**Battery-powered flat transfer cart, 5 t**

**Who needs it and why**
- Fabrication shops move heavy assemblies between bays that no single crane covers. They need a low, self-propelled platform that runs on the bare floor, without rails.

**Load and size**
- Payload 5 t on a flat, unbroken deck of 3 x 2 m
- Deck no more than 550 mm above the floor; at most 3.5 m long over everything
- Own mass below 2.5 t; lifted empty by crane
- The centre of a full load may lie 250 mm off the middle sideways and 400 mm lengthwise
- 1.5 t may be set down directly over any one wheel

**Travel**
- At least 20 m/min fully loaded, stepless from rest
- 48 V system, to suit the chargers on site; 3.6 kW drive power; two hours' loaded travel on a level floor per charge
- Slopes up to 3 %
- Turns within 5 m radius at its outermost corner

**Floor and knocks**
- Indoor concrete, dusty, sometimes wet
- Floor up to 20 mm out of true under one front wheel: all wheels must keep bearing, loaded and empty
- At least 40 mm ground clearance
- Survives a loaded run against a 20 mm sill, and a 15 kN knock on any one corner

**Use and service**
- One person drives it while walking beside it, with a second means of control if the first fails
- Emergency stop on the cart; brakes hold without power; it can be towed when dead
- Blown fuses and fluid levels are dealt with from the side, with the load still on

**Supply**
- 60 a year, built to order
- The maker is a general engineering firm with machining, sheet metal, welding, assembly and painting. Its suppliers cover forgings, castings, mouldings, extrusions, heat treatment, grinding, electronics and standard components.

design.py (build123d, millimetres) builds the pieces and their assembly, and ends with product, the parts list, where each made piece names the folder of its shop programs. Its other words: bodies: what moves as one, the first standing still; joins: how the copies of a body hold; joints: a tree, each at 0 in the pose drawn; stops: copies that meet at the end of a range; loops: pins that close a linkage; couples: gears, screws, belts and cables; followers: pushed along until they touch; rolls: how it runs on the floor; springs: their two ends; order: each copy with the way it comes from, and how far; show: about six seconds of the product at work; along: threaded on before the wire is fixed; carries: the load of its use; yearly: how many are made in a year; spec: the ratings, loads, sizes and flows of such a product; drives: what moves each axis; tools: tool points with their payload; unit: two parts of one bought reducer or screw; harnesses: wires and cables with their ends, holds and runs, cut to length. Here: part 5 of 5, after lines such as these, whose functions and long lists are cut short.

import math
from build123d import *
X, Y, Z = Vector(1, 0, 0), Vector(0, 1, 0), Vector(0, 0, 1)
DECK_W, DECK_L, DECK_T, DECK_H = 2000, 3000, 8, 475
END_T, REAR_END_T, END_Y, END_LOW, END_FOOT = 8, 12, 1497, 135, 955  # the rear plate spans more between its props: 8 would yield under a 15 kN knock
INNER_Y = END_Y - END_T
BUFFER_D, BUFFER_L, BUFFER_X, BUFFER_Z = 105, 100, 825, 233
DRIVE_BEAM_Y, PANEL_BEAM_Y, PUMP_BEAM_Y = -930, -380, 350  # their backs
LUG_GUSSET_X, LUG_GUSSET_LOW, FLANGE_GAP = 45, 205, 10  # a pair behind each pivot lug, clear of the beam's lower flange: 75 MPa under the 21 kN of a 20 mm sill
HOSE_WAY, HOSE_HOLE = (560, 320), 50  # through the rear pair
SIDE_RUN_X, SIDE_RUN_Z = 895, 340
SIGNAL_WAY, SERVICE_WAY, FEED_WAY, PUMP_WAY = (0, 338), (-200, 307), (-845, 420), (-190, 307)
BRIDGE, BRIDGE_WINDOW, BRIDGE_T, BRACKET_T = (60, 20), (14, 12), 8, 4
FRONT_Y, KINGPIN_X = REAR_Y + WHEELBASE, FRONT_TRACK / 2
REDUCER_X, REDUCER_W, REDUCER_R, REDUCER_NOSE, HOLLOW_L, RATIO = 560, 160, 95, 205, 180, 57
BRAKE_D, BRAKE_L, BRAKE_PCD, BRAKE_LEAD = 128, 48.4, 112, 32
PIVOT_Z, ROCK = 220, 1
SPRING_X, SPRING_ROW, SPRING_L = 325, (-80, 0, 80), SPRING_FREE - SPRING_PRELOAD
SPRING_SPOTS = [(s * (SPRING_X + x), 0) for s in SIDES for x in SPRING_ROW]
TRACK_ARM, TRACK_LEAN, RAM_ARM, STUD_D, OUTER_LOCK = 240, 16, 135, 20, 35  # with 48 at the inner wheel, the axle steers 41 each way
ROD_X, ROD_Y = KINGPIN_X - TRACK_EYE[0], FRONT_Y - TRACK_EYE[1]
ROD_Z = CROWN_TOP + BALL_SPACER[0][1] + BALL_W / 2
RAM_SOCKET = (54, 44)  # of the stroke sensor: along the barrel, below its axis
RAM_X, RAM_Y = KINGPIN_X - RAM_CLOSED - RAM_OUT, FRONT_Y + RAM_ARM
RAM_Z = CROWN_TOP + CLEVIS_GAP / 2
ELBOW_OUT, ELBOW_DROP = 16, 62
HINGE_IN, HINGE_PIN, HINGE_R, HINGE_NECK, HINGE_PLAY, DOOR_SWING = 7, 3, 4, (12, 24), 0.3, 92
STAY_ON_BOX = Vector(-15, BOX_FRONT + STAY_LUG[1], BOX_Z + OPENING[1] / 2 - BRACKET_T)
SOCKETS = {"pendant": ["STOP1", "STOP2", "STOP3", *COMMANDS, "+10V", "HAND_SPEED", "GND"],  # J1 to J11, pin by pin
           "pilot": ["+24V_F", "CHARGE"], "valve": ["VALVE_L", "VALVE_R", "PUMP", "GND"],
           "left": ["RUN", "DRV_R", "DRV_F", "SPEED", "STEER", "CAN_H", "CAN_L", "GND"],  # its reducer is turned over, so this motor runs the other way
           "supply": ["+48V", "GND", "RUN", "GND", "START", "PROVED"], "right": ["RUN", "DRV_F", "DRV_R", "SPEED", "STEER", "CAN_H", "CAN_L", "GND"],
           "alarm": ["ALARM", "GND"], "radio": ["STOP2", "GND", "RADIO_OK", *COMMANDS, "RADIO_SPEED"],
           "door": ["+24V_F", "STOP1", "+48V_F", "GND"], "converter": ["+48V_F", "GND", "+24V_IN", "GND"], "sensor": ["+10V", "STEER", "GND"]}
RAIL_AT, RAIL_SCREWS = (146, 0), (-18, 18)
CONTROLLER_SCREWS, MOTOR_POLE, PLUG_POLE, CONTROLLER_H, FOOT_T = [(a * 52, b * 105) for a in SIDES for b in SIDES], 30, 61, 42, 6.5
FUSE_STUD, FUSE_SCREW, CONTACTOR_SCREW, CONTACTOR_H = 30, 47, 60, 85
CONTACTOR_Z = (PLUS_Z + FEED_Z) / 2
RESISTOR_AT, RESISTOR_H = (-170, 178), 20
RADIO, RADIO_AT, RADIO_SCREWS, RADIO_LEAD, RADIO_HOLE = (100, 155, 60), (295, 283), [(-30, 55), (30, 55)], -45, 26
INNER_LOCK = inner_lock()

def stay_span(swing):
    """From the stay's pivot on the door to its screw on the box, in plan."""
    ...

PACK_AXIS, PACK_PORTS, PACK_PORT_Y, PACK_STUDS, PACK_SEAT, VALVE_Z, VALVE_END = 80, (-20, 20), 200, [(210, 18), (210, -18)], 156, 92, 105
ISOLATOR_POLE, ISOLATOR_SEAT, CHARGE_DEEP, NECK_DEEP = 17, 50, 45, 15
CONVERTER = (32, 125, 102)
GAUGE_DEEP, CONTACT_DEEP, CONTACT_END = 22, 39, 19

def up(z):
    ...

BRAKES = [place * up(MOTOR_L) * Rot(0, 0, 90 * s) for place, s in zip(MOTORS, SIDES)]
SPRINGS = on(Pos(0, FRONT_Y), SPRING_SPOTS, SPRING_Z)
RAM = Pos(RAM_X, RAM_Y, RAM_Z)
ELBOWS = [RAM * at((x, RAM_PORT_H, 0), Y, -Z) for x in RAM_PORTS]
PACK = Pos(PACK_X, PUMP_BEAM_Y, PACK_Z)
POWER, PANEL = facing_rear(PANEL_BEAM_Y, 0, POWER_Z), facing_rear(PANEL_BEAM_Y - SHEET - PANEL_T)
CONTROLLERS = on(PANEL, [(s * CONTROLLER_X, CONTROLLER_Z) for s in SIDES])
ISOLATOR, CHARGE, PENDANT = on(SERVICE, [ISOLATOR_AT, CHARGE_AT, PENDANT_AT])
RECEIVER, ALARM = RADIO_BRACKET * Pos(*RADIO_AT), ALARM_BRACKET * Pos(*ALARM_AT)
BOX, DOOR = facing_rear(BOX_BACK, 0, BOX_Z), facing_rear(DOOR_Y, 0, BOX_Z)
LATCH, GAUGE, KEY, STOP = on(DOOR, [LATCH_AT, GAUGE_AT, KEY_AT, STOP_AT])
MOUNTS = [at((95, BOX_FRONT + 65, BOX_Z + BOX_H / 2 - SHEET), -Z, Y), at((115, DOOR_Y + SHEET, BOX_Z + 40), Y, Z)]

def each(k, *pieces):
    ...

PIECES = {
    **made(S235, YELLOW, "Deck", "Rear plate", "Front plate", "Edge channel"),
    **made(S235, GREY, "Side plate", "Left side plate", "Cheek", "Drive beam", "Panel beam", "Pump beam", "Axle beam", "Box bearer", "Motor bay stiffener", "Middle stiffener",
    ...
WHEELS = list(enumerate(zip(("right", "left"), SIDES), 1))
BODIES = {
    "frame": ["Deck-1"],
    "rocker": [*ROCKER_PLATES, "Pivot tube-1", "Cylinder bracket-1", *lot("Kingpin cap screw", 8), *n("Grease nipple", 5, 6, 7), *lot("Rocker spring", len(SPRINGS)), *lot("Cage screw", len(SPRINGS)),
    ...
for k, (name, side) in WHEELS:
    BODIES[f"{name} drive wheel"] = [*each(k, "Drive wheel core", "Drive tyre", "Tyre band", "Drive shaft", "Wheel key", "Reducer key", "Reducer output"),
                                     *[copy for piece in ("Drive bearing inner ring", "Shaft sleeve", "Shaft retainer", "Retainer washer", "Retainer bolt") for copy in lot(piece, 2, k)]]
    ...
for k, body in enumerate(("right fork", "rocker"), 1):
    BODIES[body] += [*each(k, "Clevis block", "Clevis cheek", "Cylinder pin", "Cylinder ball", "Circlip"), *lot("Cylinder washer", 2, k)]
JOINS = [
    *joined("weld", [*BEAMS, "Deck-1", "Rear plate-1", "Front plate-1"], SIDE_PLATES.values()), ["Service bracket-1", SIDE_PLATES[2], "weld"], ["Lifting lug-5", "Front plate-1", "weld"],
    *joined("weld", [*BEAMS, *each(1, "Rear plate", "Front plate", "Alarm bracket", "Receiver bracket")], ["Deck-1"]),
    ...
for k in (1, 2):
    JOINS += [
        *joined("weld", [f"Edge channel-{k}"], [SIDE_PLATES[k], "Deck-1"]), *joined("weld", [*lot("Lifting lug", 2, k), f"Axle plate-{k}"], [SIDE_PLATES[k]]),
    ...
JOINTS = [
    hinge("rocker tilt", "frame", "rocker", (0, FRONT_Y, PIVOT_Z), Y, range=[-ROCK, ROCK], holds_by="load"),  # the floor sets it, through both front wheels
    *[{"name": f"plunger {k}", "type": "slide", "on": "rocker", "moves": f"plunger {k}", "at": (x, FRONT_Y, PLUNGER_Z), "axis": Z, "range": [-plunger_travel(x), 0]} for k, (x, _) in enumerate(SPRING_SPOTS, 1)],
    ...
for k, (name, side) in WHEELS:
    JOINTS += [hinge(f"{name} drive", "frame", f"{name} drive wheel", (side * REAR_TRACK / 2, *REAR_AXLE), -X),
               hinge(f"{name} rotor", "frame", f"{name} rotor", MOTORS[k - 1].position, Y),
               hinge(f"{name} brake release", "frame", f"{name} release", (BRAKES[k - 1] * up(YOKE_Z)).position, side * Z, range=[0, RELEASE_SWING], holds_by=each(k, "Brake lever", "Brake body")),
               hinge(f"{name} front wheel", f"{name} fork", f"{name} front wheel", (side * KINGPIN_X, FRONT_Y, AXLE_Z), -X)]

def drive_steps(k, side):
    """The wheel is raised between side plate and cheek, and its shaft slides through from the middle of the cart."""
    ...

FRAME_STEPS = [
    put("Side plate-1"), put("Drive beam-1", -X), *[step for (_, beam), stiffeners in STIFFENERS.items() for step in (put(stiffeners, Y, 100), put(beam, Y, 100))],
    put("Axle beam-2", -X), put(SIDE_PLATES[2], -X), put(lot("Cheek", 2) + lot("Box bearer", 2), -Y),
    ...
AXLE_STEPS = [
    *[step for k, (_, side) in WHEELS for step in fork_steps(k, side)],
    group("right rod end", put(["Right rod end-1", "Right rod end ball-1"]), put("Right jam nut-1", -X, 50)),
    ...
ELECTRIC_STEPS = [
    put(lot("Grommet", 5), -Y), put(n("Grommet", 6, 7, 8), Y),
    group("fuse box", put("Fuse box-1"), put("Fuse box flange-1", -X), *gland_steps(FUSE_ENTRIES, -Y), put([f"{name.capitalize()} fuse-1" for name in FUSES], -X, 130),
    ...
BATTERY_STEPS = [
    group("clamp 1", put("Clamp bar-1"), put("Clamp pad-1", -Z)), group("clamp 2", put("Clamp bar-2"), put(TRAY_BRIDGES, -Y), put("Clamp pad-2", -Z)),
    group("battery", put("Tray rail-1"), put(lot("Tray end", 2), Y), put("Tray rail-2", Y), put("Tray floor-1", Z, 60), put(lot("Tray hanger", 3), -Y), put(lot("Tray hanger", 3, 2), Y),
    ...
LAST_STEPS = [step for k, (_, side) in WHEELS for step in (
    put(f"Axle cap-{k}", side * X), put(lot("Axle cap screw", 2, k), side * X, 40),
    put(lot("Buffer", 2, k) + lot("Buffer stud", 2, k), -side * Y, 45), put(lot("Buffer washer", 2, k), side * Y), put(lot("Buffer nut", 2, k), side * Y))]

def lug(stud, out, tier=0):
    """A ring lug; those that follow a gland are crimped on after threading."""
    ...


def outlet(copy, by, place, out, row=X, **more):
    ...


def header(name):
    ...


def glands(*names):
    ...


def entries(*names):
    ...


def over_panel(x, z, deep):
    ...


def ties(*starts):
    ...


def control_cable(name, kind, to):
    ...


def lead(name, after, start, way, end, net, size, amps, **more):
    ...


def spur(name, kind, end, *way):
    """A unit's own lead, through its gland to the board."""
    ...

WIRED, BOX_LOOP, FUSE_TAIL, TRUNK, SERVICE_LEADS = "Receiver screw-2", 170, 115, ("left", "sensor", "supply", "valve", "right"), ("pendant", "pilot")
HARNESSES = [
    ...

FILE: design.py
    {"name": "Precharge leads", "after": WIRED, "runs": [["resistor", 165, "feed"], ["resistor", 160, "plus"]],
     "ends": {"resistor": outlet("Precharge resistor-1", "lead", PANEL * Pos(RESISTOR_AT[0] + FUSE_STUD, RESISTOR_AT[1], RESISTOR_H), -Y, Z), "feed": lug("contactor in", -X, 1), "plus": lug("contactor out", -X)},
     "wires": [["TRACTION+", "resistor.1", "feed.1", "1.5 mm2 red silicone", 0.75], ["PLUS", "resistor.2", "plus.1", "1.5 mm2 red silicone", 0.75]]},
    *[lead(f"{name.capitalize()} motor lead {j}", WIRED, lug(f"controller {k} {j}", side * X), [140, f"{name} motor {j} entry", long, (side * x, y, z)], lug(f"motor {k} {j}", -side * X),
           f"M{k}_A{j}", f"16 mm2 {colour} flex", 45, holds=entries(f"{name} motor {j}"))
      for k, (name, side) in WHEELS for j, (long, x, y, z, colour) in enumerate(((290, 490, -650, 275, "red"), (235, 510, -610, 240, "blue")), 1)],
    *[{"name": f"{name.capitalize()} brake lead", "after": WIRED, "holds": entries(f"{name} brake"), "runs": [["controller", 165, f"{name} brake entry", 170, "brake"]],
       "ends": {"controller": outlet(f"Motor controller-{k}", "Mini-Fit 2x2", CONTROLLERS[k - 1] * Pos(0, -PLUG_POLE, CONTROLLER_H), -Y, fitted_in_place=True),
                "brake": outlet(f"Brake body-{k}", "lead", BRAKES[k - 1] * Pos(0, BRAKE_LEAD, BRAKE_L), Y)},
       "cables": [{"kind": "4x0.75 cable", "from": "controller", "to": "brake",
                   "cores": [[f"BRAKE{k}+", "1", "1", "white", 1.3], [f"BRAKE{k}-", "2", "2", "brown", 1.3], [f"LEVER{k}_A", "3", "3", "green", 0.05], [f"LEVER{k}_B", "4", "4", "yellow", 0.05]]}]}
      for k, (name, _) in WHEELS],
    {"name": "Control trunk", "after": WIRED,
     "ends": {**{name: header(name) for name in TRUNK},
              **{f"{name} controller": outlet(f"Motor controller-{k}", "Mini-Fit 2x4", CONTROLLERS[k - 1] * Pos(0, PLUG_POLE, CONTROLLER_H), -Y, fitted_in_place=True) for k, (name, _) in WHEELS},
              "pack": outlet("Steering valve-1", "Deutsch 4", PACK * Pos(VALVE_END, PACK_AXIS, VALVE_Z), X, Y),
              "cylinder": outlet("Cylinder barrel-1", "M12 3", RAM * Pos(RAM_SOCKET[0], 0, -RAM_SOCKET[1]), -Z),
              "strip": {"by": "strip", "at": over_panel(190, 310, 115), "along": -X}, "plus": lug("supply post", Z, 1), "post": lug("control post", -Z),
              "coil": outlet("Contactor-1", "Mini-Fit 2x2", PANEL * Pos(0, CONTACTOR_Z, CONTACTOR_H), -Y, fitted_in_place=True)},
     "holds": {**glands(*TRUNK), **entries("right control", "left control", "supply"), **ties("trunk", "right branch", "left branch", "valve", "sensor"),
               "fan": {"at": (0, -1130, 280), "along": (0, 1, 0.5)}},
     "runs": [*[[name, BOX_LOOP, f"{name} gland", 230, "fan"] for name in TRUNK], {"via": ["fan", 335, (SIGNAL_WAY[0], DRIVE_BEAM_Y, SIGNAL_WAY[1]), "trunk"], "cover": "spiral"},
              *[["trunk", 565, f"{name} branch", 215, f"{name} control entry", 165, over_panel(side * 385, 303, 112), f"{name} controller"] for _, (name, side) in WHEELS],
              ["right branch", 235, "supply entry", 295, over_panel(255, 322, 100), "strip"], {"via": ["strip", 270, "coil"], "cover": "sleeve"}, ["strip", 150, "plus"], ["strip", 120, "post"],
              ["left branch", 535, "valve 1", 335, "valve 2", 355, "valve 3", 310, (-SIDE_RUN_X, PUMP_BEAM_Y, SIDE_RUN_Z), "valve 4", 365, "valve 5", 235, (-330, 405, 315), "pack"],
              ["right branch", 535, "sensor 1", 335, "sensor 2", 355, "sensor 3", 635, (SIDE_RUN_X, PUMP_BEAM_Y, SIDE_RUN_Z), "sensor 4", 380, (290, 590, 260), "sensor 5", 545, (280, FRONT_Y, 160), "cylinder"]],
     "cables": [control_cable("valve", "4x0.75 cable", "pack"), control_cable("supply", "6x0.75 cable", "strip"), control_cable("sensor", "3x0.75 screened robot cable", "cylinder"),
                *[control_cable(name, "8x0.25 screened cable", f"{name} controller") for name in ("left", "right")]],
     "wires": [["+48V", "strip.1", "plus.1", "0.75 mm2 white", 2], ["GND", "strip.2", "post.1", "0.75 mm2 brown", 2],
               ["RUN", "strip.3", "coil.1", "0.75 mm2 green", 0.5], ["GND", "strip.4", "coil.2", "0.75 mm2 yellow", 0.5],
               ["START", "strip.5", "coil.3", "0.75 mm2 grey", 0.05], ["PROVED", "strip.6", "coil.4", "0.75 mm2 pink", 0.05]]},
    {"name": "Service leads", "after": WIRED,
     "ends": {**{name: header(name) for name in SERVICE_LEADS}, "socket": outlet("Pendant socket-1", "lead", PENDANT * up(-NECK_DEEP), X, Y, pitch=1),
              "contacts": outlet("Charge socket-1", "lead", CHARGE * Pos(0, 10, -CHARGE_DEEP), X, Y)},
     "holds": {**glands(*SERVICE_LEADS), **ties("service")},
     "runs": [*[[name, BOX_LOOP, f"{name} gland", 295, "service 1"] for name in SERVICE_LEADS], {"via": ["service 1", 260, "service 2", 330, "service 3"], "cover": "ties"},
              ["service 3", 515, "socket"], ["service 3", 530, "contacts"]],
     "cables": [control_cable("pendant", "12x0.25 cable", "socket"), control_cable("pilot", "2x1 cable", "contacts")]},
    spur("alarm", "2x1 cable", outlet("Alarm-1", "lead", ALARM * up(-NECK_DEEP), Y), 175),
    spur("radio", "10x0.25 cable", outlet("Radio receiver-1", "lead", RECEIVER * Pos(0, RADIO_LEAD, -NECK_DEEP), Y, pitch=1.3), 300),
    {"name": "Converter loom", "after": WIRED, "runs": [["converter", 110, "terminals"]],
     "ends": {"converter": header("converter"), "terminals": outlet("Converter-1", "ferrule", BOX * Pos(RAIL_AT[0], CONVERTER[1] / 2, 45), Z, pitch=5)},
     "wires": [[net, f"converter.{k}", f"terminals.{k}", f"0.75 mm2 {colour}", amps] for k, (net, colour, amps) in enumerate(zip(SOCKETS["converter"], ("red", "black", "orange", "blue"), (2, 2, 2.8, 2.8)), 1)]},
    {"name": "Door loom", "after": WIRED,
     "ends": {"door": header("door"), "gauge": outlet("Battery gauge-1", "JST VH 2", GAUGE * up(-GAUGE_DEEP), Y),
              **{end: outlet(f"{name} contacts-1", "ferrule", place * Pos(0, CONTACT_END, -CONTACT_DEEP), Z) for end, name, place in (("key", "Key switch", KEY), ("stop", "Stop button", STOP))}},
     "holds": {name: {"tie": f"Tie mount-{k}", "at": (place * up(8.5)).position, "along": place.x_axis.direction} for k, (name, place) in enumerate(zip(("roof", "leaf"), MOUNTS), 1)},
     "runs": [["door", 115, "roof"], {"via": ["roof", 235, "leaf"], "cover": "spiral"}, ["leaf", 100, "stop"], ["leaf", 170, "key"], ["leaf", 170, "gauge"]],
     "wires": [["+24V_F", "door.1", "key.1", "0.75 mm2 orange flex", 1], ["STOP1", "door.2", "stop.1", "0.75 mm2 yellow flex", 1],
               ["+48V_F", "door.3", "gauge.1", "0.75 mm2 red flex", 0.05], ["GND", "door.4", "gauge.2", "0.75 mm2 black flex", 0.05]]},
    lead("Door link", "Latch cam-1", outlet("Key switch contacts-1", "ferrule", KEY * Pos(0, -CONTACT_END, -CONTACT_DEEP), -Z), [120],
         outlet("Stop button contacts-1", "ferrule", STOP * Pos(0, -CONTACT_END, -CONTACT_DEEP), -Z), "KEYED", "0.75 mm2 yellow flex", 1),
    {"name": "Steering hoses", "after": "Pack bolt-2", "holds": ties("hoses"),
     "ends": {**{f"port {k}": outlet("Pump block-1", "fitting", PACK * Pos(x, PACK_PORT_Y), Y) for k, x in enumerate(PACK_PORTS, 1)},
              **{f"elbow {k}": outlet(f"Hose elbow-{k}", "fitting", place * Pos(ELBOW_DROP, 0, ELBOW_OUT), -Z) for k, place in enumerate(ELBOWS, 1)}},
     "runs": [["port 1", 300, "hoses 1"], ["port 2", 260, "hoses 1"], ["hoses 1", 950, (-240, 635, 255), *[(x, *HOSE_WAY) for x in (-LUG_GUSSET_X, LUG_GUSSET_X)], (330, 590, 255), "hoses 2"],
              ["hoses 2", 615, (345, 1100, 185), "elbow 1"], ["hoses 2", 615, (495, 1100, 200), "elbow 2"]],
     "cables": [{"kind": "black steel-braided rubber hose DN6, 225 bar", "d": 13, "colour": "black", "from": f"port {k}", "to": f"elbow {k}"} for k in (1, 2)]},
]

product = {
    "name": "Battery trackless flat transfer cart, 3 x 2 m, 5 t",
    "yearly": 60,
    "pieces": PIECES,
    "bodies": BODIES,
    "joins": JOINS,
    "joints": JOINTS,
    "loops": [{"between": ["tie rod", "left fork"], "at": (-ROD_X, ROD_Y, ROD_Z), "axis": Z}, {"between": ["cylinder rod", "right fork"], "at": (KINGPIN_X, RAM_Y, RAM_Z), "axis": Z},
              {"between": ["door stay", "frame"], "type": "slot", "at": STAY_ON_BOX - BRACKET_T * Z, "axis": Z, "along": stay_span(0).normalized()}],
    "stops": [{"joint": "rocker tilt", "at": -ROCK, "between": ["Rocker top flange-1", "Rocker stop-1"]}, {"joint": "rocker tilt", "at": ROCK, "between": ["Rocker top flange-1", "Rocker stop-2"]},
              {"joint": "steer", "at": -INNER_LOCK, "between": ["Right crown-1", "Steering stop-1"]}, {"joint": "steer", "at": OUTER_LOCK, "between": ["Left crown-1", "Steering stop-2"]},
              {"joint": "door", "at": DOOR_SWING, "between": ["Door stay-1", "Stay screw-2"]}],
    "couples": [{"follows": f"{name} rotor", "drive": f"{name} drive", "ratio": side * RATIO, "between": each(k, "Reducer input", "Reducer output"), "unit": True} for k, (name, side) in WHEELS],
    "followers": [{"joint": f"plunger {k}", "between": [f"Spring plunger-{k}", "Striker-1" if x > 0 else "Striker-2"], "toward": 1} for k, (x, _) in enumerate(SPRING_SPOTS, 1)],
    "springs": [{"copy": f"Rocker spring-{k}", "from": ["rocker", place.position], "to": [f"plunger {k}", place.position + SPRING_L * Z]} for k, place in enumerate(SPRINGS, 1)],
    "rolls": {"along": Y, "wheels": [[f"{name} {joint}", f"{tyre}-{k}"] for k, (name, _) in WHEELS for joint, tyre in (("drive", "Drive tyre"), ("front wheel", "Front tyre"))]},
    # 11.5 N m x 57 x 0.9 at each wheel, 70 A at the controller's limit; the cylinder pulls 25.8 kN at 175 bar toward left lock, which takes most,
    # and pushes 19.6 kN at its port relief of 100 bar, on an arm of 0.135 m, 0.098 m at right lock.
    "drives": [*[{"joint": f"{name} drive", "by": each(k, "Motor stator", "Motor rotor"), "rated": 590, "peak": 900, "speed": 158, "brake": True} for k, (name, _) in WHEELS],
               {"joint": "steer", "by": ["Cylinder barrel-1", "Cylinder rod-1"], "rated": 1920, "peak": 2650, "speed": 8.6, "brake": True}],  # held by pilot check valves
    "tools": [{"on": "Deck-1", "at": (0, 0, DECK_H), "payload_kg": 5000}],
    "carries": [{"on": ["Deck-1"], "newtons": 49000}],
    "harnesses": HARNESSES,
    "order": [*FRAME_STEPS, *drive_steps(1, 1), *drive_steps(2, -1), *AXLE_STEPS, *ELECTRIC_STEPS, *BATTERY_STEPS, *LAST_STEPS],
    "show": [{"move": {"key": 90}, "seconds": 0.4}, {"move": {"roll": 950}, "seconds": 2.3}, {"move": {"steer": OUTER_LOCK}, "seconds": 0.6}, {"move": {"steer": -INNER_LOCK}, "seconds": 1.1},
             {"move": {"steer": 0}, "seconds": 0.6}, {"move": {"roll": 0}, "seconds": 2.3}, {"move": {"stop button": 5}, "seconds": 0.2}],
    "spec": {"grams": 2200000, "size": [DECK_W, END_Y + INNER_Y + REAR_END_T + 2 * BUFFER_L, DECK_H], "volts": 48, "watts": 3600, "run_hours": 2,
             "loads": [{"on": "Front plate-1", "newtons": 15000, "way": -Y, "at": (BUFFER_X, END_Y, BUFFER_Z)}, {"in": "Cylinder barrel-1", "bar": 175}]},
}
